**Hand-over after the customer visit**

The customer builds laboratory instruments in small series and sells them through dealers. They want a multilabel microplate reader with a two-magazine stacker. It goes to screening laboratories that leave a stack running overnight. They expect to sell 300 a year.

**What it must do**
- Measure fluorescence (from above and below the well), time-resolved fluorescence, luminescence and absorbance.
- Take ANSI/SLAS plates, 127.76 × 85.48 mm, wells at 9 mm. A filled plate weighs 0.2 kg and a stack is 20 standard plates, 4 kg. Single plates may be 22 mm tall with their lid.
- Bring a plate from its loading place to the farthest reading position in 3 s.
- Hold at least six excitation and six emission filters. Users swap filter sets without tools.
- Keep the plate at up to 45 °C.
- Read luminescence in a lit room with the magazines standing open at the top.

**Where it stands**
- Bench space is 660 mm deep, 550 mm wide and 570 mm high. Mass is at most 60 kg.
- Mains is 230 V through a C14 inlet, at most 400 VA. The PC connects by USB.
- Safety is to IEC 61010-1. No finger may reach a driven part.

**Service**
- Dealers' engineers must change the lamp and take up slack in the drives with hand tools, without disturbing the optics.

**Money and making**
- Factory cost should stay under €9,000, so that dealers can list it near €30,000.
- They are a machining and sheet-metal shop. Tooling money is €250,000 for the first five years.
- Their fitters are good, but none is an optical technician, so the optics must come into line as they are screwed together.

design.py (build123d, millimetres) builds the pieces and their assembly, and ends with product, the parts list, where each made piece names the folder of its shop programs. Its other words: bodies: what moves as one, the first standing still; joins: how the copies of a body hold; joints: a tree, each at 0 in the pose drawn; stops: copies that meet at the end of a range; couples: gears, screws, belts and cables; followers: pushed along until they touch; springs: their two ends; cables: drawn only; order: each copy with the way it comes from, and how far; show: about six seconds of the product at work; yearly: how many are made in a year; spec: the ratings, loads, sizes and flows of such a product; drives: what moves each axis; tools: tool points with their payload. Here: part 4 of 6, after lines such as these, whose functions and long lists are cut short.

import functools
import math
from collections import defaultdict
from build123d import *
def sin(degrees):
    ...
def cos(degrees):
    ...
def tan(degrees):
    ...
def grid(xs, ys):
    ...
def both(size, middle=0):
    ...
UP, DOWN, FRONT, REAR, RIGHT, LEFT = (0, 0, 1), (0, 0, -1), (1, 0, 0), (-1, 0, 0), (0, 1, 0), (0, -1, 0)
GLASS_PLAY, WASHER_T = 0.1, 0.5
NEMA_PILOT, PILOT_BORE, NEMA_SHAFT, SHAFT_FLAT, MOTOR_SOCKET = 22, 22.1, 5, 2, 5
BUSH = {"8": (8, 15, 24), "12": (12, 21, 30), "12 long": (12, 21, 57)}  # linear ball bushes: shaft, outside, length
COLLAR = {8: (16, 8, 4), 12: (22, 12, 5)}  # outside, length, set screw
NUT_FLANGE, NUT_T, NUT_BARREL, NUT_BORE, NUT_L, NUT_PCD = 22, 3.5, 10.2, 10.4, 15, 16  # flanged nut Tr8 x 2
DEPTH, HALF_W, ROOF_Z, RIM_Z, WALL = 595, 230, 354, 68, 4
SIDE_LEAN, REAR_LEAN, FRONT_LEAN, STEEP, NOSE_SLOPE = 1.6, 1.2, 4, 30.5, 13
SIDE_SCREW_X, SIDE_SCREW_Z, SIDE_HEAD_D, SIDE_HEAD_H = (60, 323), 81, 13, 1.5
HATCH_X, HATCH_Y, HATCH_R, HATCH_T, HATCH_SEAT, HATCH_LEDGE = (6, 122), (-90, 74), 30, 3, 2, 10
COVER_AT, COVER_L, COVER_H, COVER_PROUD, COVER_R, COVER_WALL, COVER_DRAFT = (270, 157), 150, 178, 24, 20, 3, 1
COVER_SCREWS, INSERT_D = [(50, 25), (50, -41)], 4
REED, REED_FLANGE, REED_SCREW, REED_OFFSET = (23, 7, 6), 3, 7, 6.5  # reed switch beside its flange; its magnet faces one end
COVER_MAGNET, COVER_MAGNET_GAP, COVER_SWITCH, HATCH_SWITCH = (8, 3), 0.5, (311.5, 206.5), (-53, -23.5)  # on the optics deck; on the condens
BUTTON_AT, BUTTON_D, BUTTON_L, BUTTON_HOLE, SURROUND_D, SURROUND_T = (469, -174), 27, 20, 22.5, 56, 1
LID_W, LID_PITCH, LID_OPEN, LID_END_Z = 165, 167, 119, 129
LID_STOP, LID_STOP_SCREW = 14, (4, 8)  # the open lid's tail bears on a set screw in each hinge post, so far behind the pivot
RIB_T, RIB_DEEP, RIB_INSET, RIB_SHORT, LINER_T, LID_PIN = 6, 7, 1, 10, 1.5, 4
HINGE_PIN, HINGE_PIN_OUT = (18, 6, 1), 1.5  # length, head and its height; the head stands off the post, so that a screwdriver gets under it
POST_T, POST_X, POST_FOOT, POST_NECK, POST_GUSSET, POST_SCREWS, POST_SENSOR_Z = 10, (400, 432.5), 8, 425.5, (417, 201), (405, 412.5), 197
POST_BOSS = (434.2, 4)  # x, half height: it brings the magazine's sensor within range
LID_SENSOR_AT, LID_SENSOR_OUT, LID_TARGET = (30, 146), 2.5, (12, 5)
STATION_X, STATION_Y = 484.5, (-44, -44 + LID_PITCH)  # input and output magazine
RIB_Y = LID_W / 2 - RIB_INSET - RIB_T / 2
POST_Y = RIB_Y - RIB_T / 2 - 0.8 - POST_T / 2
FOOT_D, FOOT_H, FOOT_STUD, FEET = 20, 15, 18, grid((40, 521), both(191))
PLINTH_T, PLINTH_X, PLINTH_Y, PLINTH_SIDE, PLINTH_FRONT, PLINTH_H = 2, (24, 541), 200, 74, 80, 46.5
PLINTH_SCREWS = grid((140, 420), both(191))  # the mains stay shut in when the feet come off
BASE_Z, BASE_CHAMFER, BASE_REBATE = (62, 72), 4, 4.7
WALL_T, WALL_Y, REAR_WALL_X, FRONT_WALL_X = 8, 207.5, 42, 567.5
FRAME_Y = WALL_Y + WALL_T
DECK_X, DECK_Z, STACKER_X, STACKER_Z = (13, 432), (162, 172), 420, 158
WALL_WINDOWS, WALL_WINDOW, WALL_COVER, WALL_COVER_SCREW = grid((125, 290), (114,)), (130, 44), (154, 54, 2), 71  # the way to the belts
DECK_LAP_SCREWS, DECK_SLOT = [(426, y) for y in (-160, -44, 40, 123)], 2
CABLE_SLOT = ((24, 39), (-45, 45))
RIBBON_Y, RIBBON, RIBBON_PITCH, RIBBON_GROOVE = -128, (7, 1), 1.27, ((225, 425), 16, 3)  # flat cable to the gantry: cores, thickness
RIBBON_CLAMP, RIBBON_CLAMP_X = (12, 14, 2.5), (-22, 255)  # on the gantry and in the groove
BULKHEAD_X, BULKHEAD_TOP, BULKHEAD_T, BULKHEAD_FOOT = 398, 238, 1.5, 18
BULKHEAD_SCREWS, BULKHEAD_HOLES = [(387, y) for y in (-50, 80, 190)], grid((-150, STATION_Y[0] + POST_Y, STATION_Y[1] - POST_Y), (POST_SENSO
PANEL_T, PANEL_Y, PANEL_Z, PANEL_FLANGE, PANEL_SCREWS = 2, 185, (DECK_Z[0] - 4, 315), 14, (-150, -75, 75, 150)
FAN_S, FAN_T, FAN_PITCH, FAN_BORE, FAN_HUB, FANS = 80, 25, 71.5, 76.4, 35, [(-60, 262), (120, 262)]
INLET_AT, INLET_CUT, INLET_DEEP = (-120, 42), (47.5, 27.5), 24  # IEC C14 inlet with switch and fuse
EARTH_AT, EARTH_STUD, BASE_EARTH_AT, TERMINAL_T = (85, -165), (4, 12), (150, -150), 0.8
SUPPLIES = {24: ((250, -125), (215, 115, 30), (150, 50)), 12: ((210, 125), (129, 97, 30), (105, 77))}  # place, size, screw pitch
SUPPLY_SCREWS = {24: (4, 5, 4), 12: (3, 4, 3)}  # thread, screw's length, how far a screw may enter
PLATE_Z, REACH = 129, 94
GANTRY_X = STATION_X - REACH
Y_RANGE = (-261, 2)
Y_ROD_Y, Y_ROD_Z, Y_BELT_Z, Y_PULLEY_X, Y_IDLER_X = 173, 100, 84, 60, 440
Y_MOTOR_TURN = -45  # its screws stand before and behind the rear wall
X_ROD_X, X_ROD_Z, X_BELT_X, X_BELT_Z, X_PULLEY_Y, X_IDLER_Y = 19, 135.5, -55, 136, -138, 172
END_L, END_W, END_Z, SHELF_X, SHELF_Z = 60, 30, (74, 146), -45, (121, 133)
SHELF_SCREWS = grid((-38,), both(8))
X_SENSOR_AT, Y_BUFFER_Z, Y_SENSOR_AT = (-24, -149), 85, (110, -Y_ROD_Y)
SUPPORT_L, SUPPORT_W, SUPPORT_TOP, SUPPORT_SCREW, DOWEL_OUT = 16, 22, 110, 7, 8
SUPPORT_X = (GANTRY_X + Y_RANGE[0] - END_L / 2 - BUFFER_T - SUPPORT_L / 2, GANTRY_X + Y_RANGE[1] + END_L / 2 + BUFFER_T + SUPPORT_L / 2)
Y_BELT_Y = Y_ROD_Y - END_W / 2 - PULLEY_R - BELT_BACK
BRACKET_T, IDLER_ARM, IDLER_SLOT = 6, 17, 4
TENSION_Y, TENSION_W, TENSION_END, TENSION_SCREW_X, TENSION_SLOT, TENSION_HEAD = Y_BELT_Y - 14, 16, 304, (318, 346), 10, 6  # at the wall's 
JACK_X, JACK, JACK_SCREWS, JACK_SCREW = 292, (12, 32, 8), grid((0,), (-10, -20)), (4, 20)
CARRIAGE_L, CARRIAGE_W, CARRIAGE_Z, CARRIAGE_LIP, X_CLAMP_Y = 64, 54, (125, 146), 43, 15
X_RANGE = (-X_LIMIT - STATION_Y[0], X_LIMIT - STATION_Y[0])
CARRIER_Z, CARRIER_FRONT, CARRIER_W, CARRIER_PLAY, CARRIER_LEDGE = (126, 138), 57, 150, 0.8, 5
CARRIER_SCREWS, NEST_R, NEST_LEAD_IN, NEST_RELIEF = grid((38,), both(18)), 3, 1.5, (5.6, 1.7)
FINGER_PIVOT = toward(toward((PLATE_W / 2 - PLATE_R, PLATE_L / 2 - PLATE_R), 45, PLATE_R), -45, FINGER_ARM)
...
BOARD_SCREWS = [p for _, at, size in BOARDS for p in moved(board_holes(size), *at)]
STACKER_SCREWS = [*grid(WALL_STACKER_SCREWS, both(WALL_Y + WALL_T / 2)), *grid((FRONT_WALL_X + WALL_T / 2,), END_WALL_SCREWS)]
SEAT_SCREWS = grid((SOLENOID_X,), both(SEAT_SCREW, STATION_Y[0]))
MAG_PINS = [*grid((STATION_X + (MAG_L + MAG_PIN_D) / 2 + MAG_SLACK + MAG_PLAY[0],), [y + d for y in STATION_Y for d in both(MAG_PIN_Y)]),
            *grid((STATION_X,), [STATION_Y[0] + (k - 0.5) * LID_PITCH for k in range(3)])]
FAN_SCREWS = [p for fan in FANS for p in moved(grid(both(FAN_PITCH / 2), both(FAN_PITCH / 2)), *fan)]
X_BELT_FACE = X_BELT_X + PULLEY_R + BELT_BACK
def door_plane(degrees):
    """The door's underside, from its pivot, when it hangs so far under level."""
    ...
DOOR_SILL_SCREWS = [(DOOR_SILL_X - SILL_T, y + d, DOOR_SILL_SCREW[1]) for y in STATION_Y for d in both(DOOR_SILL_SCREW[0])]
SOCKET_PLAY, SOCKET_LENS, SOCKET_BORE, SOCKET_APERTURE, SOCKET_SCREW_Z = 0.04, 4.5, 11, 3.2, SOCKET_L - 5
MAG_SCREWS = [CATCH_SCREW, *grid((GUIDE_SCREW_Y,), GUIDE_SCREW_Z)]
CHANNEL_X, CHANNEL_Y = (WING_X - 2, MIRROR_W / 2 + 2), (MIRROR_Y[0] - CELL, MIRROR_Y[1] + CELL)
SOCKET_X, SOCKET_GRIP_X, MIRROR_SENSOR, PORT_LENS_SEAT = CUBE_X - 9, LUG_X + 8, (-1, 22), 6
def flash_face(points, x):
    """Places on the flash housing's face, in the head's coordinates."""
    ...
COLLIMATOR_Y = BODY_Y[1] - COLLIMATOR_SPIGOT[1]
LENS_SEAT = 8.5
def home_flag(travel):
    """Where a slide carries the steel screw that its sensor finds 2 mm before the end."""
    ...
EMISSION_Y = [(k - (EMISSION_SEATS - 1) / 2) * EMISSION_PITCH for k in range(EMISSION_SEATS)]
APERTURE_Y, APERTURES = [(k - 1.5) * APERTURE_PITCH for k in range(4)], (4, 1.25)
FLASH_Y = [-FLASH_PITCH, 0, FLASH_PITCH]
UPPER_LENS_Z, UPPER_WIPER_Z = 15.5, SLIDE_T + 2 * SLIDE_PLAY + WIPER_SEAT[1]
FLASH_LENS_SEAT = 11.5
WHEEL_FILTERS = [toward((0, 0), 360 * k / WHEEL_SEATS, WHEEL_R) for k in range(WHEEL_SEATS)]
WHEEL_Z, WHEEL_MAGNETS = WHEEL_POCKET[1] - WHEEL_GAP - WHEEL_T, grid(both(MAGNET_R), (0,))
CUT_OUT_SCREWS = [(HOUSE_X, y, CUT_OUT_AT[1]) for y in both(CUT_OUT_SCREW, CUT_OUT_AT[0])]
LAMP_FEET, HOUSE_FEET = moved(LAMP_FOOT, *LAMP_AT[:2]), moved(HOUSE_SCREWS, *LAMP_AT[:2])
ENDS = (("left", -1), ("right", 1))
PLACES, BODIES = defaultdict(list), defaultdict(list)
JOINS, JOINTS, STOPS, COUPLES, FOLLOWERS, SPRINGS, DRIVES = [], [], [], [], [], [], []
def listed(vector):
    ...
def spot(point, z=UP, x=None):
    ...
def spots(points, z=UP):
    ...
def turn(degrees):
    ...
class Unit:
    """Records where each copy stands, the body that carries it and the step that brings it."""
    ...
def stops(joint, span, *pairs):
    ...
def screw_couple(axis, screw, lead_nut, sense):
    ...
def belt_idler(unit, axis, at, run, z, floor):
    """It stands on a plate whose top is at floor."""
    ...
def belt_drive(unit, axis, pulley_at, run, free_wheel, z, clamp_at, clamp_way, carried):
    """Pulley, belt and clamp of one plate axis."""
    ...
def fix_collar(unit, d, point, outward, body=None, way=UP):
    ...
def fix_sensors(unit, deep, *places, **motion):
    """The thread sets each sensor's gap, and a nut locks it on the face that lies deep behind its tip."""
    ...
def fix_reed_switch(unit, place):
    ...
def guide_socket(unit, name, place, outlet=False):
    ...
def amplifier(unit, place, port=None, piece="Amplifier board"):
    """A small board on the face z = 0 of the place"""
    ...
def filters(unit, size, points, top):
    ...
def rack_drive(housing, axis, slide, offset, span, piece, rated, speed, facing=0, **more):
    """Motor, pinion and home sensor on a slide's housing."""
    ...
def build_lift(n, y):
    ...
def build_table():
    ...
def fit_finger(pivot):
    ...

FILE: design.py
def build_gantry():
    gantry = Unit("gantry", Pos(GANTRY_X, 0), "gantry")
    ends, buffers = [], []
    for name, side in ENDS:
        end = gantry.part(f"{name} gantry end", Pos(0, side * Y_ROD_Y))
        ends.append(end)
        holder = end.put("Gantry end")
        for way in (FRONT, REAR):
            end.put("Ball bush 12", spot((0, 0, Y_ROD_Z), way), glue=holder)
        buffers.append(end.put("Buffer", spot((0, -side * END_W / 2, X_ROD_Z), (0, side, 0)), way=(0, -side, 0), glue=holder))
    carriage = gantry.part("carriage", Pos(0, STATION_Y[0]), "carriage")
    slider = carriage.put("Carriage")
    for side in (-1, 1):
        carriage.put("Ball bush 8", *spots([(x, side * (CARRIAGE_W / 2 - BUSH["8"][2]), X_ROD_Z) for x in both(X_ROD_X)], (0, side, 0)), glue=slider)
    carriage.put("Plate carrier", Pos(REACH, 0), way=DOWN)
    carriage.put("Door runner", Pos(REACH, 0), way=LEFT)
    carriage.screws("Countersunk", 3, 8, [(REACH + x, -CARRIER_W / 2, sum(CARRIER_Z) / 2) for x in RUNNER_SCREWS], RIGHT)
    carriage.screws("Cap", 3, 12, level(CARRIER_SCREWS, CARRIAGE_Z[1] - 3.5))
    fit_finger(carriage.face(Pos(REACH + FINGER_PIVOT[0], FINGER_PIVOT[1])))
    gantry.fit(ends[0])
    gantry.put("X rod", *spots([(x, -Y_ROD_Y - END_W / 2, X_ROD_Z) for x in both(X_ROD_X)], RIGHT))
    gantry.fit(carriage, RIGHT, 350)
    gantry.fit(ends[1], RIGHT, 50)
    gantry.screws("Set", 4, 6, level(grid(both(X_ROD_X), (-Y_ROD_Y,)), X_ROD_Z + 4 + 6))
    under = SHELF_Z[0] - BRACKET_T
    drive = gantry.part("X drive")
    plate = drive.put("Motor plate", Pos(0, 0, under))
    drive.motor("plate X", "Belt motor", Pos(X_BELT_X, X_PULLEY_Y, under) * turn(90), 23, 300)
    drive.screws("Cap", 3, 10, level(motor_screws(17, X_BELT_X, X_PULLEY_Y), SHELF_Z[0]))
    fix_sensors(drive, CARRIAGE_Z[0] - 1 - under, spot((*X_SENSOR_AT, CARRIAGE_Z[0] - 1), DOWN))
    drive.put("Ribbon clamp", spot((RIBBON_CLAMP_X[0], RIBBON_Y, under), DOWN, FRONT), glue=plate)
    gantry.fit(drive, DOWN, 80)
    gantry.screws("Button", 4, 16, level(moved(SHELF_SCREWS, 0, -Y_ROD_Y), under), UP)
    gantry.put("Idler plate", Pos(X_BELT_X, X_IDLER_Y, under), way=DOWN)
    gantry.screws("Button", 4, 16, level(moved(SHELF_SCREWS, 0, Y_ROD_Y), under), UP)
    gantry.joint("plate X", "slide", "carriage", (0, STATION_Y[0], X_ROD_Z), RIGHT, X_RANGE)
    stops("plate X", X_RANGE, *[[slider, pad] for pad in buffers])
    return gantry


def lock_gantry(reader):
    """The Y rods have set the gantry's width: its right end is locked, and its belt goes on."""
    gantry = reader.face(Pos(GANTRY_X, 0))
    gantry.body = "gantry"
    gantry.screws("Set", 4, 6, level(grid(both(X_ROD_X), (Y_ROD_Y,)), X_ROD_Z + 4 + 6))
    idler = belt_idler(gantry, "plate X", (X_BELT_X, X_IDLER_Y), RIGHT, X_BELT_Z, SHELF_Z[0])
    belt_drive(gantry, "plate X", (X_BELT_X, X_PULLEY_Y), RIGHT, idler, X_BELT_Z, (X_BELT_FACE, STATION_Y[0] + X_CLAMP_Y), REAR, "carriage")


def build_mirror_drive(head):
    cells = head.part("mirror block", body="mirror block")
    holder = cells.put("Mirror block")
    for side in (-1, 1):
        normal = Vector(side * sin(45), 0, cos(45))
        cells.put("Mirror", spot((0, side * CELL, BEAM_Z), normal, (side * cos(45), 0, -sin(45))), way=-normal, glue=holder)
    (x0, z0), (x1, z1) = PRISMS
    cells.put("Mirror prism", spot((x0, 0, z0), REAR, UP), way=DOWN, glue=holder)
    cells.put("Mirror prism", Pos(x1, 0, z1), way=DOWN, glue=holder)
    lead_nut = cells.put("Mirror nut", spot((RAIL_X, MIRROR_Y[0], MIRROR_SCREW_Z), RIGHT), way=LEFT, glue=holder)
    head.pair("Rail", "Rail carriage", Pos(RAIL_X, 0, BODY_FLOOR), "mirror block", UP)
    head.screws("Cap", 2, 5, [(RAIL_X, y, BODY_FLOOR + RAIL_TOP - RAIL_SINK) for y in RAIL_SCREWS if y])
    head.fit(cells)
    head.screws("Cap", 2, 8, level(moved(RAIL_BLOCK_SCREWS, RAIL_X, 0), MIRROR_Z[1] - 10), body="mirror block")
    outside = BODY_Y[0] - MIRROR_PLATE_T
    drive = head.part("mirror drive", spot((RAIL_X, outside, MIRROR_SCREW_Z), RIGHT, FRONT))
    drive.put("Mirror motor plate")
    screw = drive.motor("mirror block", "Mirror motor", turn(90), 25, 30)
    drive.screws("Countersunk", 2.5, 5, level(motor_screws(11), MIRROR_PLATE_T))
    head.fit(drive, LEFT, 100)
    head.screws("Cap", 3, 10, [(x, outside, z) for x, z in MIRROR_PLATE_SCREWS], RIGHT)
    fix_sensors(head, BODY_Y[1] - CHANNEL_Y[1] - 1, spot((MIRROR_SENSOR[0], CHANNEL_Y[1] + 1, MIRROR_SENSOR[1]), RIGHT))
    head.joint("mirror block", "slide", "mirror block", (RAIL_X, 0, BODY_FLOOR + RAIL_H), RIGHT, both(CELL))
    stops("mirror block", both(CELL), [holder, "Head body-1"], [holder, "Head body-1"])
    screw_couple("mirror block", screw, lead_nut, -1)


def build_emission(head):
    offset = -EMISSION_Y[3]
    span = both(EMISSION_Y[-1], -offset)
    guide = head.part("emission guide", Pos(0, 0, WAY_Z))
    housing = guide.put("Emission guide")
    guide.put("Lens 25 f40", spot((0, 0, UPPER_LENS_Z), DOWN), glue=housing)
    guide.put("Slide wiper", spot((0, 0, UPPER_WIPER_Z), DOWN), glue=housing)
    guide.put("Dowel 3x12", *spots(level(WAY_DOWELS, -6)), way=DOWN, press=housing)
    rack_drive(guide, "emission slide", "Emission slide-1", offset, span, "Slide motor", 7, 100, comes_out=True)
    slide = guide.part("emission slide", Pos(0, offset, SLIDE_PLAY), "emission slide")
    bar = slide.put("Emission slide")
    slide.screws("Set", 3, 4, [home_flag(EMISSION_Y[-1])])
    filters(slide, EMISSION_FILTER, grid((0,), EMISSION_Y[:5]), SLIDE_T)
    head.fit(slide)
    head.fit(guide)
    head.screws("Cap", 3, 20, level(WAY_SCREWS, TOWER_Z - 7))
    stop = head.screws("Set", 3, 12, [(*STOP_AT, WAY_Z + SLIDE_T - 2 + 12)], glue=housing)  # it clamps nothing, so thread-locking compound holds it
    stops("emission slide", span, [bar, stop])


def build_detector(head):
    tower = head.part("lens tower", Pos(0, 0, TOWER_Z))
    spacer = tower.put("Lens tower")
    tower.put("Dowel 4x32", *spots(level(TOWER_DOWELS, -4)), press=spacer)
    head.fit(tower)
    offset = -APERTURE_Y[1]
    span = both(APERTURE_Y[-1], -offset)
    detector = head.part("detector", Pos(0, 0, TOWER_Z + TOWER[2]) * turn(180))
    housing = detector.put("Detector housing")
    rack_drive(detector, "aperture slide", "Aperture slide-1", offset, span, "Small motor", 4, 30, 180)
    detector.put("Tube seal", spot((0, sum(TUBE_GROOVE_Y) / 2, TUBE_Z), RIGHT), way=LEFT, travel=30)
    detector.put("Photomultiplier", spot((0, TUBE_BASE_Y, TUBE_Z), RIGHT), way=LEFT, travel=100)
    detector.screws("Set", 3, 6, [(0, -TUBE_SCREW_Y, TUBE_Z + TUBE_BASE[0] / 2 + 6)])
    slide = detector.part("aperture slide", Pos(0, offset, SLIDE_PLAY), "aperture slide")
    bar = slide.put("Aperture slide")
    slide.screws("Set", 3, 4, [home_flag(APERTURE_Y[-1])])
    slide.put("Aperture foil", Pos(0, 0, FOIL_Z))
    slide.screws("Cap", 2, 5, level(FOIL_SCREWS, FOIL_Z + FOIL[2]))
    head.fit(slide)
    head.fit(detector)
    head.screws("Cap", 3, 50, level(TOWER_SCREWS, TOWER_Z + TOWER[2] + WAY_T))
    amplifier(head, Pos(0, 0, TOWER_Z + TOWER[2]) * turn(180) * spot((0, TUBE_BLOCK_Y, DISCRIMINATOR_Z), LEFT, FRONT), piece="Discriminator board")
    stops("aperture slide", span, [bar, housing], [bar, housing])


def build_flash(head):
    flash = head.part("flash unit", spot((BODY_X[1], 0, BEAM_Z), FRONT, DOWN))
    housing = flash.put("Flash housing")
    flash.put("Lens 20 f30", Pos(0, 0, WAY_T - FLASH_LENS_SEAT), glue=housing)
    rack_drive(flash, "flash slide", "Flash slide-1", 0, both(FLASH_PITCH), "Small motor", 4, 30)
    flash.put("Flash lamp", Pos(0, 0, WAY_T))
    flash.screws("Cap", 3, 10, [(0, y, WAY_T + 3) for y in both(FLASH_LAMP_SCREW)])
    slide = flash.part("flash slide", Pos(0, 0, SLIDE_PLAY), "flash slide")
    bar = slide.put("Flash slide")
    slide.screws("Set", 3, 4, [home_flag(FLASH_PITCH)])
    filters(slide, SMALL_FILTER, grid((0,), FLASH_Y), SLIDE_T)
    flash.fit(slide, DOWN, 30)
    head.fit(flash, FRONT)
    head.screws("Cap", 3, 20, flash_face(FLASH_SCREWS, BODY_X[1] + WAY_T - 7), REAR)
    stops("flash slide", both(FLASH_PITCH), [bar, housing], [bar, housing])


def build_head():
    head = Unit("head", Pos(AXIS_X, AXIS_Y, HEAD_Z), "head")
    body = head.put("Head body")
    head.put("Nose", way=DOWN)
    head.screws("Countersunk", 3, 8, [(0, y, BODY_FLOOR) for y in both(NOSE_SCREW)])
    build_mirror_drive(head)
    head.put("Beam splitter", Pos(CUBE_X, 0, BEAM_Z - CUBE / 2), glue=body)
    guide_socket(head, "guide outlet", spot((SOCKET_X, 0, BEAM_Z), REAR, UP), outlet=True)
    head.screws("Set", 3, 6, [(SOCKET_GRIP_X, -SOCKET_D / 2 - 5.98, BEAM_Z)], RIGHT)
    for side in (1, -1):
        amplifier(head, spot((CUBE_X, side * LUG_W / 2, BEAM_Z), (0, -side, 0), (side, 0, 0)), body)
    for n, (x, z) in enumerate(PRISMS, 1):
        collimator = head.part(f"collimator {n}", spot((x, COLLIMATOR_Y, z), RIGHT))
        tube = collimator.put("Collimator", glue=body)
        collimator.put("Lens 6 f10", spot((0, 0, COLLIMATOR_LENS), DOWN), glue=tube)
        collimator.put("Fibre end", Pos(0, 0, FIBRE_FOCUS), glue=tube)  # screwed in until its collar meets the tube, and held by thread-locking compound
        head.fit(collimator, RIGHT, 30)
    head.put("Lens 20 f60", spot((BODY_X[1] - PORT_LENS_SEAT, 0, BEAM_Z), FRONT), glue=body)
    head.put("Dowel 3x12", *spots(flash_face(FLASH_DOWELS, BODY_X[1] - 6), FRONT), press=body)
    head.put("Dowel 3x12", *spots(level(LID_PLATE_DOWELS, BODY_H - 6)), press=body)
    cover = head.part("head cover", Pos(0, 0, BODY_H))
    plate = cover.put("Head cover")
    cover.put("UV filter", Pos(0, 0, LID_PLATE_T - LENS_SEAT), glue=plate)
    cover.put("Lens 25 f70", Pos(0, 0, LID_PLATE_T - LENS_SEAT + 1), glue=plate)
    cover.put("Slide wiper", Pos(0, 0, LID_PLATE_T - WIPER_SEAT[1]), glue=plate)
    rider = cover.part("rider", Pos(COLUMN_X, 0, LID_PLATE_T))
    block_name = rider.put("Head rider")
    rider.put("Ball bush 12 long", *spots(level(grid((0,), COLUMN_Y), 0)), glue=block_name)
    rider.put("Lead nut", spot((0, 0, RIDER[2]), DOWN, FRONT), way=UP)
    rider.screws("Cap", 3, 10, [(x, 0, RIDER[2] + NUT_T) for x in both(NUT_PCD / 2)])
    cover.fit(rider)
    cover.screws("Cap", 4, 16, level(moved(RIDER_SCREWS, COLUMN_X, 0), 4.5), UP)
    head.fit(cover)
    head.screws("Cap", 4, 16, level(LID_PLATE_SCREWS, WAY_Z - 4.5))
    build_emission(head)
    build_detector(head)
    build_flash(head)
    return head


def build_head_lift(deck):
    """Stands the head on its two columns, under the bridge with its motor."""
    high = COLLAR[12][1]
    lower = [fix_collar(deck, 12, (*at, HEAD_Z + BODY_H - high), FRONT) for at in COLUMNS]
    deck.put("Light seal", Pos(AXIS_X, AXIS_Y, DECK_Z[1]), glue="Optics deck-1")
    deck.fit(build_head(), UP, 180)
    upper = [fix_collar(deck, 12, (*at, BRIDGE_Z[0] - high), REAR) for at in COLUMNS]
    bridge = deck.part("bridge", Pos(AXIS_X + COLUMN_X, AXIS_Y))
    bridge.put("Bridge", Pos(0, 0, BRIDGE_Z[0]))
    screw = bridge.motor("head", "Screw motor", spot((0, 0, BRIDGE_Z[1]), DOWN, REAR), 110, 5)
    bridge.screws("Cap", 3, 10, level(motor_screws(17), BRIDGE_Z[0] + 3.5), UP)
    fix_sensors(bridge, BRIDGE_Z[1] - BRIDGE_Z[0] + high - 1, Pos(0, HEAD_SENSOR_Y, BRIDGE_Z[0] - high + 1))
    deck.fit(bridge)
    deck.screws("Countersunk", 5, 16, level(COLUMNS, BRIDGE_Z[1]))
    deck.joint("head", "slide", "head", (AXIS_X + COLUMN_X, AXIS_Y, HEAD_Z + WAY_Z), UP, (0, HEAD_STROKE))
    stops("head", (0, HEAD_STROKE), ["Head cover-1", lower[0]], ["Head rider-1", upper[0]])
    screw_couple("head", screw, f"Lead nut-{len(PLACES['Lead nut'])}", 1)


LAMP_FRAME = spot(LAMP_AT, RIGHT, FRONT)
SHELF_TOP = LAMP_AT[2] - LAMP_BLOCK_Y[1]


def build_lamp_unit():
    t, face = WHEEL_HOUSING_T, WHEEL_Z + WHEEL_T
    lamp = Unit("lamp unit", LAMP_FRAME)
    housing = lamp.put("Wheel housing")
    drive = lamp.part("wheel drive", Pos(-WHEEL_R, 0))
    motor = drive.pair("Slide motor", "Slide motor shaft", spot((0, 0, t), DOWN, FRONT), "filter wheel", UP, turn(90))
    hub = drive.put("Wheel hub", Pos(0, 0, face), way=DOWN, body="filter wheel")
    drive.screws("Set", 3, 6, [(0, -SHAFT_FLAT - 6, face + HUB_L / 2)], RIGHT, "filter wheel")
    drive.put("Dowel 3x12", Pos(0, HUB_PIN_R, face - 5), way=DOWN, body="filter wheel", press=hub)
    lamp.fit(drive, UP, 40)
    lamp.screws("Cap", 2.5, 12, level(motor_screws(11, -WHEEL_R), t - 10), UP)
    lamp.joint("filter wheel", "hinge", "filter wheel", (-WHEEL_R, 0, face), UP)
    DRIVES.append({"joint": "filter wheel", "by": motor, "rated": 0.05, "peak": 0.1, "speed": 150})
    guide_socket(lamp, "guide inlet", spot((0, 0, WHEEL_SOCKET_Z), UP, LEFT))
    lamp.screws("Set", 3, 12, [(0, -SOCKET_D / 2 - 11.98, WHEEL_SOCKET_SCREW_Z)], RIGHT)
    fix_sensors(lamp, WHEEL_HOUSING_T - WHEEL_POCKET[1], Pos(-WHEEL_R - WHEEL_INDEX_R, 0, WHEEL_POCKET[1]))
    lamp.put("Dowel 3x12", *spots([(x, LAMP_BLOCK_Y[0] + 7, z) for x, z in CAP_DOWELS], LEFT), press=housing)
    condenser = lamp.part("condenser")
    holder = condenser.put("Condenser block")
    condenser.put("Lens 14 f25", Pos(0, 0, -SOCKET_LENS), glue=holder)
    condenser.put("Lamp cut-out", spot((HOUSE_X, *CUT_OUT_AT), FRONT, UP))
    condenser.screws("Button", 3, 6, [(x + 0.6, y, z) for x, y, z in CUT_OUT_SCREWS], REAR)
    lamp.fit(condenser, DOWN, 40)
    lamp.screws("Cap", 4, 40, level(LAMP_BLOCK_SCREWS, 6 - CONDENSER_T), UP)
    shelf = Unit("lamp on its shelf")
    shelf.put("Lamp shelf", Pos(0, 0, SHELF_TOP - LAMP_SHELF_T))
    shelf.fit(lamp)
    shelf.screws("Cap", 4, 12, level(LAMP_FEET, SHELF_TOP - LAMP_SHELF_T), UP)
    return shelf


SWITCH_PLACES = {"hatch": LAMP_FRAME * spot((HATCH_SWITCH[0], CONDENSER_TOP, HATCH_SWITCH[1]), LEFT, UP), "side cover": Pos(*COVER_SWITCH, DECK_Z[1])}
LAMP_RIM_Z = FILTER_CLIP[2] + LAMP_POST_L + LAMP_PLATE_T


def fit_lamp(reader):
    holder, posts = reader.face(LAMP_FRAME * spot((0, 0, -CONDENSER_T), DOWN, FRONT)), grid(LAMP_POST_X, (0,))
    holder.put("Heat filter", Pos(0, 0, -HEAT_FILTER[1] - HEAT_FILTER_PLAY[1]))
    holder.put("Filter clip")
    holder.put(f"Standoff M4x{LAMP_POST_L}", *spots(level(posts, FILTER_CLIP[2])))
    holder.put("Lamp plate", Pos(0, 0, LAMP_RIM_Z - LAMP_PLATE_T))
    holder.put("Halogen lamp", Pos(0, 0, LAMP_RIM_Z))
    holder.put("Spacer M4x2", *spots(level(posts, LAMP_RIM_Z)))
    holder.put("Lamp plate", Pos(0, 0, LAMP_RIM_Z + LAMP_RIM[1]))
    holder.screws("Cap", 4, 12, level(posts, LAMP_RIM_Z + LAMP_RIM[1] + LAMP_PLATE_T))
    house = reader.part("lamp house", LAMP_FRAME)
    sheet = house.put("Lamp house")
    house.put("Grommet", spot((0, 0, HOUSE_END), DOWN), snap=sheet)
    reader.fit(house)
    reader.screws("Button", 4, 8, level(HOUSE_FEET, SHELF_TOP + HOUSE_T))
    shield = reader.face(LAMP_FRAME * spot((0, CONDENSER_TOP, 0), LEFT, FRONT))
    shield.put("Lamp shield")
    shield.screws("Button", 4, 8, level(SHIELD_SCREWS, LAMP_PLATE_T))


def fit_filter_wheel(reader):
    """As the user does it, through the open hatch: down into the pocket, then sideways onto the hub."""
    wheel = reader.part("filter wheel", LAMP_FRAME * Pos(-WHEEL_R, 0, WHEEL_Z), "filter wheel")
    disk = wheel.put("Filter wheel")
    wheel.put("Magnet", *spots(level(WHEEL_MAGNETS, WHEEL_T - MAGNET[1])), glue=disk, magnet="Wheel hub-1")
    filters(wheel, SMALL_FILTER, WHEEL_FILTERS[:5], WHEEL_T)
    reader.fit(wheel, path=[[0, WHEEL_GAP - WHEEL_Z, 0], [0, 0, 1.5 * WHEEL_D]])
    reader.put("Wheel cap", LAMP_FRAME, way=UP, rests="Wheel housing-1")


def build_optics_deck():
    low, top = DECK_Z
    deck = Unit("optics deck")
    deck.put("Optics deck")
    deck.put("Column", *spots(level(COLUMNS, top - COLUMN_SEAT)))
    deck.screws("Countersunk", 5, 16, level(COLUMNS, low), UP)
    posts = moved(TABLE_POSTS, AXIS_X, AXIS_Y)
    deck.put("Cable bush", Pos(*HEATER_HOLE, top), glue="Optics deck-1")
    deck.put("Nylon spacer", *spots(level(posts, ROOF_PLATE_Z[1])), way=DOWN)
    roof = deck.part("upper heater", Pos(AXIS_X, AXIS_Y))
    plate = roof.put("Heater plate", Pos(0, 0, ROOF_PLATE_Z[0]))
    roof.put("Foil heater", Pos(0, 0, ROOF_PLATE_Z[1]), glue=plate)
    deck.fit(roof, DOWN, 30)
    deck.screws("Countersunk", 3, 12, level(posts, ROOF_PLATE_Z[0]), UP)
    deck.put("Hinge seal", Pos(DOOR_PIVOT[0] - DOOR_BORE / 2 - DOOR_T + FOAM_SQUEEZE, 0, low), way=DOWN, glue="Optics deck-1")
    return deck


def build_rear_panel():
    panel = Unit("rear panel")
    panel.put("Rear panel")
    for n, (y, z) in enumerate(FANS, 1):
        fan = panel.pair("Fan", "Fan rotor", spot((DECK_X[0], y, z), FRONT, RIGHT), f"fan {n}", FRONT)
        panel.joint(f"fan {n}", "hinge", f"fan {n}", (DECK_X[0], y, z), FRONT)
        DRIVES.append({"joint": f"fan {n}", "by": fan, "rated": 0.003, "peak": 0.005, "speed": 18000})
    panel.put("Fan screw", *spots([(DECK_X[0] - PANEL_T, *p) for p in FAN_SCREWS], REAR))
    return panel


EARTH_Z = [FOOT_H + PLINTH_T + WASHER_T + k * (TERMINAL_T + 3.2 + WASHER_T) for k in range(2)]


def build_plinth():
    floor = FOOT_H + PLINTH_T
    plinth = Unit("plinth")
    tray = plinth.put("Plinth")
    plinth.put("Mains inlet", spot((PLINTH_X[0] - 2 * PLINTH_T, *INLET_AT), REAR, RIGHT), snap=tray)
    for volts, (at, _, _) in SUPPLIES.items():
        plinth.put(f"Supply {volts} V", Pos(*at, floor))
        plinth.screws("Button", *SUPPLY_SCREWS[volts][:2], level(moved(supply_holes(volts), *at), FOOT_H), UP)
    plinth.put("Earth stud", Pos(*EARTH_AT, FOOT_H), way=DOWN, press=tray)  # clinched into bare steel, and masked for the powder
    for z, heading in zip(EARTH_Z, (90, 0)):  # the inlet's lead lies lowest, under a nut of its own
        plinth.put("Toothed washer", Pos(*EARTH_AT, z - WASHER_T))
        plinth.put("Earth terminal", Pos(*EARTH_AT, z) * turn(heading))
        plinth.put("Nut M4", Pos(*EARTH_AT, z + TERMINAL_T))
    return plinth

def build_magazine(n, y):
    body = f"magazine {n}"
    magazine = Unit(body, Pos(STATION_X, y, DECK_Z[0]), body)
    shell = magazine.put("Magazine shell")
    for k, (end, side) in enumerate(ENDS, 1):
        name = f"{n} {end}"
        flip = turn(90 - 90 * side)
        catch = magazine.part(f"catch {name}", flip)
        holder = catch.put("Catch block")
        # The guard stands out as far as the pawl's pin: it is what lands on the hinge posts when a magazine is offered the wrong way round
        catch.put("Dowel 3x20", spot((side * (PAWL_L / 2 - 10 + PAWL_PIN_L - 20), *GUARD_PIN), (side, 0, 0)), press=holder)
        pawl = catch.put("Pawl", body=f"pawl {name}")
        for way in (FRONT, REAR):
            catch.put("Dowel 3x20", spot((way[0] * (PAWL_L / 2 - 10), *PAWL_PIVOT), way), body=f"pawl {name}", press=pawl)
        ends = [(PAWL_SPRING[0], u, PAWL_SPRING[1]) for u in SPRING_Y]
        spring = catch.put("Pawl spring", spot(ends[0], RIGHT), way=UP)
        SPRINGS.append({"copy": spring, "from": [body, catch.point(ends[1])], "to": [f"pawl {name}", catch.point(ends[0])]})
        catch.joint(f"pawl {name}", "hinge", f"pawl {name}", (0, *PAWL_PIVOT), REAR, (0, PAWL_OPEN))
        magazine.fit(catch, DOWN, 40)
        magazine.put("Dowel 3x6", spot((CATCH_DOWEL_L - MAG_L / 2, side * CATCH_DOWEL[0], CATCH_DOWEL[1]), REAR), travel=15, press=holder)
        lever = magazine.put("Pawl pin", spot((PAWL_L / 2 - 10, side * PAWL_PIN[0], PAWL_PIN[1]), FRONT), body=f"pawl {name}", press=pawl)
        guide = magazine.part(f"guide {name}")
        track = guide.put("Plate guide", flip)
        strip = guide.put("Pull strip", flip, way=(0, side, 0), body=f"strip {name}")
        pins = guide.put("Shoulder screw", *spots([(0, side * (BORE_W / 2 + GUIDE_T), z) for z in STRIP_SCREW_Z], (0, side, 0)))
        turned = guide.face(flip)
        turned.put("Spring anchor", spot((STRIP_SPRING_AT[0], BORE_W / 2, ANCHOR_Z), RIGHT, FRONT), glue=track)  # thread-locking compound keeps its eye turned
        ends = [(*STRIP_SPRING_AT, z) for z in STRIP_SPRING_Z]
        spring = turned.put("Strip spring", Pos(*ends[0]), way=RIGHT, travel=20)
        SPRINGS.append({"copy": spring, "from": [body, turned.point(ends[0])], "to": [f"strip {name}", turned.point(ends[1])]})
        magazine.fit(guide, path=[[0, -side * 15, 0], [0, 0, MAG_H + 20]])
        # Pawls and strips work alike in both magazines. A pawl is opened by a solenoid (input station), by its strip, or by a plate
        # that rises past it. At the input station it is given the solenoid alone, ahead of the strip and the plate
        guide.joint(f"strip {name}", "slide", f"strip {name}", (0, side * STRIP_Y, STRIP_SCREW_Z[0]), UP, (0, STRIP_TRAVEL),
                    **({"after": {body: 0, f"solenoid {end}": SOLENOID_STROKE}} if n == 1 else {}))
        stops(f"strip {name}", (0, STRIP_TRAVEL), [strip, pins[0]], [strip, pins[0]])
        pusher = [lever, f"Solenoid plunger-{k}"] if n == 1 else [pawl, strip]
        FOLLOWERS.append({"joint": f"pawl {name}", "between": pusher, "toward": -1})
    magazine.put("Magazine guard", Pos(MAG_L / 2 + MAG_SLACK, 0), way=FRONT)
    for x, length, way in ((-MAG_L / 2, 6, FRONT), (MAG_L / 2 + MAG_SLACK + GUARD_T, 8, REAR)):
        magazine.screws("Button", 3, length, [(x, side * u, z) for u, z in MAG_SCREWS for side in (-1, 1)], way)
    handle = magazine.part(f"handle {n}", Pos(0, 0, HANDLE_Z))
    bail = handle.put("Handle", Rotation(0, HANDLE_REST, 0), body=f"handle {n}")
    for side in (-1, 1):
        handle.put("Handle bush", spot((0, side * MAG_IN_Y, 0), (0, -side, 0)), travel=15)
    magazine.fit(handle)
    for side in (-1, 1):
        magazine.screws("Pan", 5, 8, [(0, side * MAG_W / 2, HANDLE_Z)], (0, -side, 0))
    swing = (0, 180 - 2 * HANDLE_REST)
    magazine.joint(f"handle {n}", "hinge", f"handle {n}", (0, 0, HANDLE_Z), RIGHT, swing, holds_by="hand")
    stops(f"handle {n}", swing, [bail, shell], [bail, shell])
    return magazine


SOLENOID_Z = SEAT_T + WASHER_T


def build_solenoids():
    unit = Unit("solenoids", Pos(SOLENOID_X, STATION_Y[0], DECK_Z[0]))
    unit.put("Solenoid seat")
    for end, side in ENDS:
        name = f"solenoid {end}"
        screws = grid((0,), both(SOLENOID_SCREW, side * SOLENOID_Y))
        unit.put("Washer M3", *spots(level(screws, SEAT_T)))
        pair = unit.pair("Solenoid", "Solenoid plunger", Pos(0, side * SOLENOID_Y, SOLENOID_Z), name, UP, spot((0, 0, SOLENOID_AXIS), (0, side, 0)))
        unit.screws("Countersunk", 3, 8, level(screws, 0), UP)
        unit.joint(name, "slide", name, (0, side * SOLENOID_Y, SOLENOID_Z + SOLENOID_AXIS), (0, side, 0), (0, SOLENOID_STROKE))
        DRIVES.append({"joint": name, "by": pair, "rated": 2.5, "peak": 8, "speed": 50})
        stops(name, (SOLENOID_STROKE,), pair[::-1])
    return unit


def build_main_shell():
    shell = Unit("main shell")
    moulding = shell.put("Main shell")
    shell.put("Insert M3", *[COVER_PLANE.location * Pos(x, -z) for x, z in COVER_SCREWS], press=moulding)
    shell.put("Name plate", NAME_PLANE.location, glue=moulding)
    shell.put("Button surround", BUTTON_PLANE.location, glue=moulding)
    shell.put("Load button", BUTTON_PLANE.location * Pos(0, 0, SURROUND_T))
    shell.put("Button nut", BUTTON_PLANE.location * Pos(0, 0, -WALL - 3), way=-BUTTON_PLANE.z_dir, travel=25)
    return shell


def fit_covers(reader):
    """The two that the user opens to change filters: each carries the magnet for its switch."""
    hatch = reader.part("hatch", Pos(0, 0, ROOF_Z - HATCH_SEAT))
    plate = hatch.put("Hatch", rests="Rear shell-1")
    x, y, _ = (SWITCH_PLACES["hatch"] * Pos(REED_OFFSET, REED[1])).position
    hatch.put("Cover magnet", spot((x, y, 0), DOWN), glue=plate)
    reader.fit(hatch, UP, 60)
    cover = reader.part("side cover", COVER_PLANE.location)
    moulding = cover.put("Side cover")
    cover.put("Cover magnet", Pos(*COVER_MAGNET_AT), way=DOWN, glue=moulding)
    reader.fit(cover, COVER_PLANE.z_dir, 60)
    reader.put("Thumb screw", *[COVER_PLANE.location * Pos(x, -z, COVER_PROUD) for x, z in COVER_SCREWS])


def fit_lid(reader, n, y):
    body = f"lid {n}"
    lid = Unit(body, Pos(LID_PIVOT[0], y, LID_PIVOT[1]) * Rotation(0, -LID_OPEN, 0), body)
    panel = lid.put("Lid skin")
    inward = (-sin(45), 0, -cos(45))
    liner = lid.put("Lid liner", way=inward, glue=panel)
    across, z = LID_SENSOR_AT
    lid.put("Lid target", spot((front_x(z, WALL + LINER_T) - LID_PIVOT[0], across, z - LID_PIVOT[1]), -NAME_PLANE.z_dir, RIGHT), glue=liner)
    ribs = lid.put("Lid rib", *[Pos(0, s) for s in both(RIB_Y)], way=inward, glue=panel)
    reader.fit(lid, lid.way((cos(NOSE_SLOPE), 0, -sin(NOSE_SLOPE))), 200)
    for side in (-1, 1):  # the pins slide out again, so that the main shell can be lifted
        start = (LID_PIVOT[0], y + side * (POST_Y - POST_T / 2 - HINGE_PIN_OUT), LID_PIVOT[1])
        reader.put("Hinge pin", spot(start, (0, side, 0)), way=(0, -side, 0), travel=25)
        reader.screws("Set", 3, 4, [(LID_PIVOT[0] + LID_PIN / 2 + 4, y + side * POST_Y, LID_PIVOT[1])], REAR)
    reader.joint(body, "hinge", body, (LID_PIVOT[0], y, LID_PIVOT[1]), RIGHT, (0, LID_OPEN), holds_by="hand", after={f"magazine {n}": MAG_H})
    return panel, ribs


def build_reader():
    low, top = BASE_Z
    reader = Unit("reader")
    base = reader.put("Base plate")
    reader.put("Floor bush", *spots(level(FLOOR_HOLES, top)), glue=base)  # their kerbs keep spilt sample out of the plinth; silicone seals them round the leads
    reader.put("Cable bush", Pos(*FIBRE_HOLE, top), glue=base)
    reader.put("Ribbon clamp", Pos(RIBBON_CLAMP_X[1], RIBBON_Y, top - RIBBON_GROOVE[2]), glue=base)
    reader.put("Dowel 4x16", *spots(level(SUPPORTS + DECK_DOWELS, top + DOWEL_OUT - 16)), press=base)
    earth = reader.face(spot((*BASE_EARTH_AT, low), DOWN, REAR))
    earth.put("Toothed washer")
    earth.put("Earth terminal", Pos(0, 0, WASHER_T))
    earth.screws("Button", 4, 8, [(0, 0, WASHER_T + TERMINAL_T)])
    reader.motor("plate Y", "Belt motor", Pos(Y_PULLEY_X, Y_BELT_Y, low) * turn(Y_MOTOR_TURN), 23, 300, -Y_MOTOR_TURN)
    reader.screws("Cap", 3, 10, level(Y_MOTOR_SCREWS, top - 3.5))
    fix_sensors(reader, END_Z[0] - 1 - low, spot((*Y_SENSOR_AT, END_Z[0] - 1), DOWN))
    supports = reader.put("Rod support", *spots(level(SUPPORTS, 0)))
    buffers = [reader.put("Buffer", spot((x + side * SUPPORT_L / 2, y, Y_BUFFER_Z), (-side, 0, 0)), way=(side, 0, 0), glue=support)
               for support, ((x, side), y) in zip(supports, grid(zip(SUPPORT_X, (1, -1)), both(Y_ROD_Y)))]
    reader.put("Tension bar", Pos(0, 0, top))
    reader.screws("Cap", 4, 12, level(TENSION_SCREWS, top + BRACKET_T))
    reader.put("Jack block", Pos(JACK_X, TENSION_Y, top))
    reader.screws("Cap", 4, 16, level(JACK_FEET, top + JACK[2]))
    reader.screws("Set", *JACK_SCREW, [(TENSION_END - JACK_SCREW[1], TENSION_Y, top + JACK[2] / 2)], FRONT)
    idler = belt_idler(reader, "plate Y", (Y_IDLER_X, Y_BELT_Y), FRONT, Y_BELT_Z, top + BRACKET_T)
    for n, y in enumerate(STATION_Y, 1):
        reader.fit(build_lift(n, y))
    reader.screws("Cap", 4, 16, level(LIFT_SCREWS, low + 4.5), UP)
    posts = moved(TABLE_POSTS, AXIS_X, AXIS_Y)
    reader.put(f"Standoff M4x{TABLE_Z[0] - top}", *spots(level(posts, top)))
    reader.fit(build_table())
    reader.screws("Countersunk", 4, 12, level(posts, TABLE_Z[1]))
    reader.fit(build_gantry())
    reader.put("Y rod", *spots([(SUPPORT_X[0] - SUPPORT_L / 2, y, Y_ROD_Z) for y in both(Y_ROD_Y)], FRONT), way=REAR, travel=Y_ROD_L + 20)
    reader.screws("Cap", 4, 16, level(SUPPORT_SCREWS, low + 4.5), UP)
    reader.screws("Set", 4, 4, level(SUPPORTS, SUPPORT_TOP))
    lock_gantry(reader)
    belt_drive(reader, "plate Y", (Y_PULLEY_X, Y_BELT_Y), FRONT, idler, Y_BELT_Z, (GANTRY_X, Y_ROD_Y - END_W / 2), LEFT, "gantry")
    reader.joint("plate Y", "slide", "gantry", (GANTRY_X, 0, Y_ROD_Z), FRONT, Y_RANGE)
    stops("plate Y", Y_RANGE, ["Gantry end-1", buffers[0]], ["Gantry end-1", buffers[2]])

    sill = reader.put("Door sill", way=RIGHT, travel=2 * HALF_W)
    reader.screws("Button", 4, 8, DOOR_SILL_SCREWS, FRONT)
    walls = reader.put("Side wall", *[Pos(0, y) for y in both(WALL_Y + WALL_T / 2)], travel=120)
    reader.put("Rear wall", Pos(REAR_WALL_X + WALL_T / 2, 0), travel=120)
    front = reader.put("Front wall", Pos(FRONT_WALL_X + WALL_T / 2, 0), travel=120)
    reader.screws("Cap", 4, 16, level(WALL_BASE_SCREWS, low + 4.5), UP)
    for at, wall in zip(DECK_DOWELS, walls):
        reader.put("Dowel 4x16", Pos(*at, DECK_Z[0] - 10), press=wall)
    for (_, side), wall in zip(ENDS, walls):
        reader.put("Door seat", door_plane(DOOR_SHUT).location * Pos(0, side * (WALL_Y - DOOR_SEAT[0] / 2)), way=UP, glue=wall)
    door = reader.put("Light door", door_plane(DOOR_OPEN).location, way=UP, body="door")
    for (_, side), wall in zip(ENDS, walls):
        reader.put("Dowel 3x20", spot((DOOR_PIVOT[0], side * (FRAME_Y - 20), DOOR_PIVOT[1]), (0, side, 0)), travel=30, press=wall)
    swing = (0, round(DOOR_SHUT - DOOR_OPEN, 2))
    reader.joint("door", "hinge", "door", (DOOR_PIVOT[0], 0, DOOR_PIVOT[1]), RIGHT, swing)
    stops("door", swing[1:], [door, sill])
    FOLLOWERS.append({"joint": "door", "between": [door, "Door runner-1"], "toward": 1})
    for side in (-1, 1):
        reader.put("Standoff M5x10", *spots([(x, side * FRAME_Y, SIDE_SCREW_Z) for x in SIDE_SCREW_X], (0, side, 0)))
        reader.put("Wall cover", *[spot((x, side * FRAME_Y, z), (0, side, 0), FRONT) for x, z in WALL_WINDOWS])
        reader.screws("Button", 4, 8, [(x, side * (FRAME_Y + WALL_COVER[2]), z) for x, z in WALL_COVER_SCREWS], (0, -side, 0))
    face = FRONT_WALL_X + WALL_T
    fix_sensors(reader, WALL_T + LID_SENSOR_OUT, *spots([(face + LID_SENSOR_OUT, y, z) for y, z in LID_SENSORS], REAR), way=FRONT)
    pads = [reader.put("Buffer", *spots([(face, s, LID_BUFFER_Z) for s in both(RIB_Y, y)], REAR), way=FRONT, glue=front) for y in STATION_Y]
    reader.put(f"Standoff M6x{low - FOOT_H - PLINTH_T}", *spots(level(FEET, low), DOWN))
    reader.put(f"Standoff M4x{low - FOOT_H - PLINTH_T}", *spots(level(PLINTH_SCREWS, low), DOWN))
    reader.fit(build_plinth(), DOWN)
    reader.screws("Button", 4, 8, level(PLINTH_SCREWS, FOOT_H), UP)
    reader.put("Foot", *spots(level(FEET, FOOT_H)), way=DOWN)

    stacker = reader.part("stacker deck")
    stacker.put("Stacker deck")
    stacker.put("Magazine pin", *spots(level(MAG_PINS, DECK_Z[0])))
    stacker.screws("Countersunk", 4, 12, level(MAG_PINS, STACKER_Z), UP)
    reader.fit(stacker)
    reader.screws("Countersunk", 4, 12, level(STACKER_SCREWS, DECK_Z[0]))
    reader.fit(build_solenoids())
    reader.screws("Cap", 4, 10, level(SEAT_SCREWS, DECK_Z[0] + SEAT_T))
    hood = reader.face(Pos(SOLENOID_X, STATION_Y[0], DECK_Z[0]))
    hood.put("Solenoid cover")
    hood.screws("Button", 3, 6, [(SEAT_FRONT + HOOD_T, y, SEAT_T / 2) for y in both(HOOD_SCREW)], REAR)
    deck = DECK_Z[1]
    reader.fit(build_optics_deck())
    reader.screws("Cap", 4, 16, level(DECK_SCREWS, deck - 4.5))
    reader.screws("Cap", 4, 10, level(DECK_LAP_SCREWS, deck - 4))
    reader.put(f"Standoff M3x{BOARD_POST}", *spots(level(BOARD_SCREWS, deck)))
    for piece, at, _ in BOARDS:
        reader.put(piece, Pos(*at, deck + BOARD_POST))
    reader.screws("Cap", 3, 6, level(BOARD_SCREWS, BOARD_TOP))
    build_head_lift(reader)
    reader.put(f"Standoff M5x{SHELF_TOP - LAMP_SHELF_T - deck}", *spots(level(LAMP_SHELF_POSTS, deck)))
    reader.fit(build_lamp_unit())
    reader.screws("Cap", 5, 12, level(LAMP_SHELF_POSTS, SHELF_TOP))
    fit_lamp(reader)
    for place in SWITCH_PLACES.values():
        fix_reed_switch(reader, place)
    reader.fit(build_rear_panel(), REAR)
    reader.screws("Button", 4, 10, [(DECK_X[0] - PANEL_T, y, sum(DECK_Z) / 2) for y in PANEL_SCREWS], FRONT)
    posts = reader.put("Hinge post", *[Pos(0, y) for y in HINGE_POST_Y])
    reader.screws("Cap", 4, 16, level(grid(POST_SCREWS, HINGE_POST_Y), deck + POST_FOOT))
    # Each is turned until the open lid stands 2 mm from its magazine; it clamps nothing, so thread-locking compound holds it
    lid_stops = [reader.screws("Set", *LID_STOP_SCREW, [Vector(LID_STOP_AT[0], y, LID_STOP_AT[1]) + LID_STOP_WAY * LID_STOP_SCREW[1]], -LID_STOP_WAY, glue=post)
                 for y, post in zip(HINGE_POST_Y, posts)]
    fix_sensors(reader, POST_BOSS[0] - POST_GUSSET[0], *spots([(POST_BOSS[0], y, POST_SENSOR_Z) for y in HINGE_POST_Y[1:3]], REAR), travel=30)
    bulkhead = reader.part("bulkhead")
    sheet = bulkhead.put("Bulkhead")
    bulkhead.put("Grommet", *spots([(BULKHEAD_X, y, z) for y, z in BULKHEAD_HOLES], FRONT), snap=sheet)
    reader.fit(bulkhead)
    reader.screws("Button", 4, 10, level(BULKHEAD_SCREWS, deck + BULKHEAD_T))

    reader.fit(build_main_shell(), UP, 320)
    reader.put("Rear shell", travel=320)
    for side in (-1, 1):
        reader.put("Shell screw", *spots([(x, side * SIDE_SEAT_Y, SIDE_SCREW_Z) for x in SIDE_SCREW_X], (0, side, 0)))
    fit_filter_wheel(reader)
    fit_covers(reader)
    for n, y in enumerate(STATION_Y, 1):
        panel, ribs = fit_lid(reader, n, y)
        stops(f"lid {n}", (0, LID_OPEN), [panel, lid_stops[2 * n - 2]], [ribs[0], pads[n - 1][0]])
    reader.put("Microplate", Pos(STATION_X, STATION_Y[0], PLATE_Z), body="plate", travel=120)
    # The plate only lies on the carrier. The lifts' platforms take it off and raise it
    Unit("", body="carriage").joint("plate", "slide", "plate", (STATION_X, STATION_Y[0], PLATE_Z), UP, (0, PLATE_LIFT), loose=True,
                                    after={f"solenoid {end}": SOLENOID_STROKE for end, _ in ENDS})
    for n, y in enumerate(STATION_Y, 1):
        reader.fit(build_magazine(n, y), UP, 200)
        reader.joint(f"magazine {n}", "slide", f"magazine {n}", (STATION_X, y, DECK_Z[0]), UP, (0, MAG_H), loose=True)
    return reader


Y_ROD_L, X_ROD_L = SUPPORT_X[1] - SUPPORT_X[0] + SUPPORT_L, 2 * Y_ROD_Y + END_W
COLUMN_L, LIFT_ROD_L = BRIDGE_Z[0] - DECK_Z[1] + 2 * COLUMN_SEAT, LIFT_Z[1] + LIFT_ROD_SEAT - LIFT_ROD_Z
BOARD_TOP = DECK_Z[1] + BOARD_POST + BOARD_T
PLATE_LIFT = LIFT_Z[1] + PLATFORM[2] + LIFT_STROKE - PLATE_Z
READER = build_reader()


# ---- Cables. Ties hold the moving leads at their motors and at the bushes; ties and plugs are left undrawn

CABLES = []
RISER_X, UNDER_Z, LOOM_Z, LOOM_Y = sum(CABLE_SLOT[0]) / 2, 54, DECK_Z[1] + 33, -60


def cable(d, corners, rides=0, body="head", finish="grey plastic", bend=0):
    """A lead along straight runs with round corners; its first corners ride on the body."""
    corners = [Vector(c) for c in corners]
    runs = [b - a for a, b in zip(corners, corners[1:])]
    through = []
    for k, corner in enumerate(corners):
        before, after = runs[max(k - 1, 0)], runs[min(k, len(runs) - 1)]
        setback = min((bend or 3.3 * d) * tan(before.get_angle(after) / 2), before.length * (0.95 if k == 1 else 0.48), after.length * (0.95 if k == len(runs) - 1 else 0.48))
        for run, offset in ((before, -setback), (after, setback))[:1 + (setback > 0.1)]:
            through.append([body if k < rides else "frame", listed(corner + run.normalized() * offset), listed(run.normalized())])
    CABLES.append({"d": d, "finish": finish, "through": through})


def twin(d, corners, colours=("red plastic", "black plastic")):
    """Both leads of a load, side by side."""
    corners = [Vector(c) for c in corners]
    ways = {0: (corners[1] - corners[0]).normalized(), len(corners) - 1: (corners[-1] - corners[-2]).normalized()}
    for side, finish in zip((-1, 1), colours):
        shift = Vector(0.4, 0.4, 0.4) * side * d
        cable(d, [c + shift - (ways[k] * shift.dot(ways[k]) if k in ways else Vector()) for k, c in enumerate(corners)], finish=finish)


def on_controller(plug):
    return moved([CONTROLLER_PLUGS[plug]], *CONTROLLER_AT)[0]


def on_driver(n, at):
    return moved([at], *DRIVER_AT[n])[0]


def down_to(plug, z=LOOM_Z):
    return [(*plug, z), (*plug, BOARD_TOP)]


def riser(lane, plug, low=UNDER_Z):
    """From under the base up through the slots behind the chamber, and over to a plug."""
    z = LOOM_Z + 8 + lane / 8
    return [(RISER_X, lane, low), (RISER_X, lane, z), *[(RISER_X, LOOM_Y, z)] * (lane > -25), *down_to(plug, z)]


def from_head(points):
    return [(x + AXIS_X, y + AXIS_Y, z + HEAD_Z) for x, y, z in points]
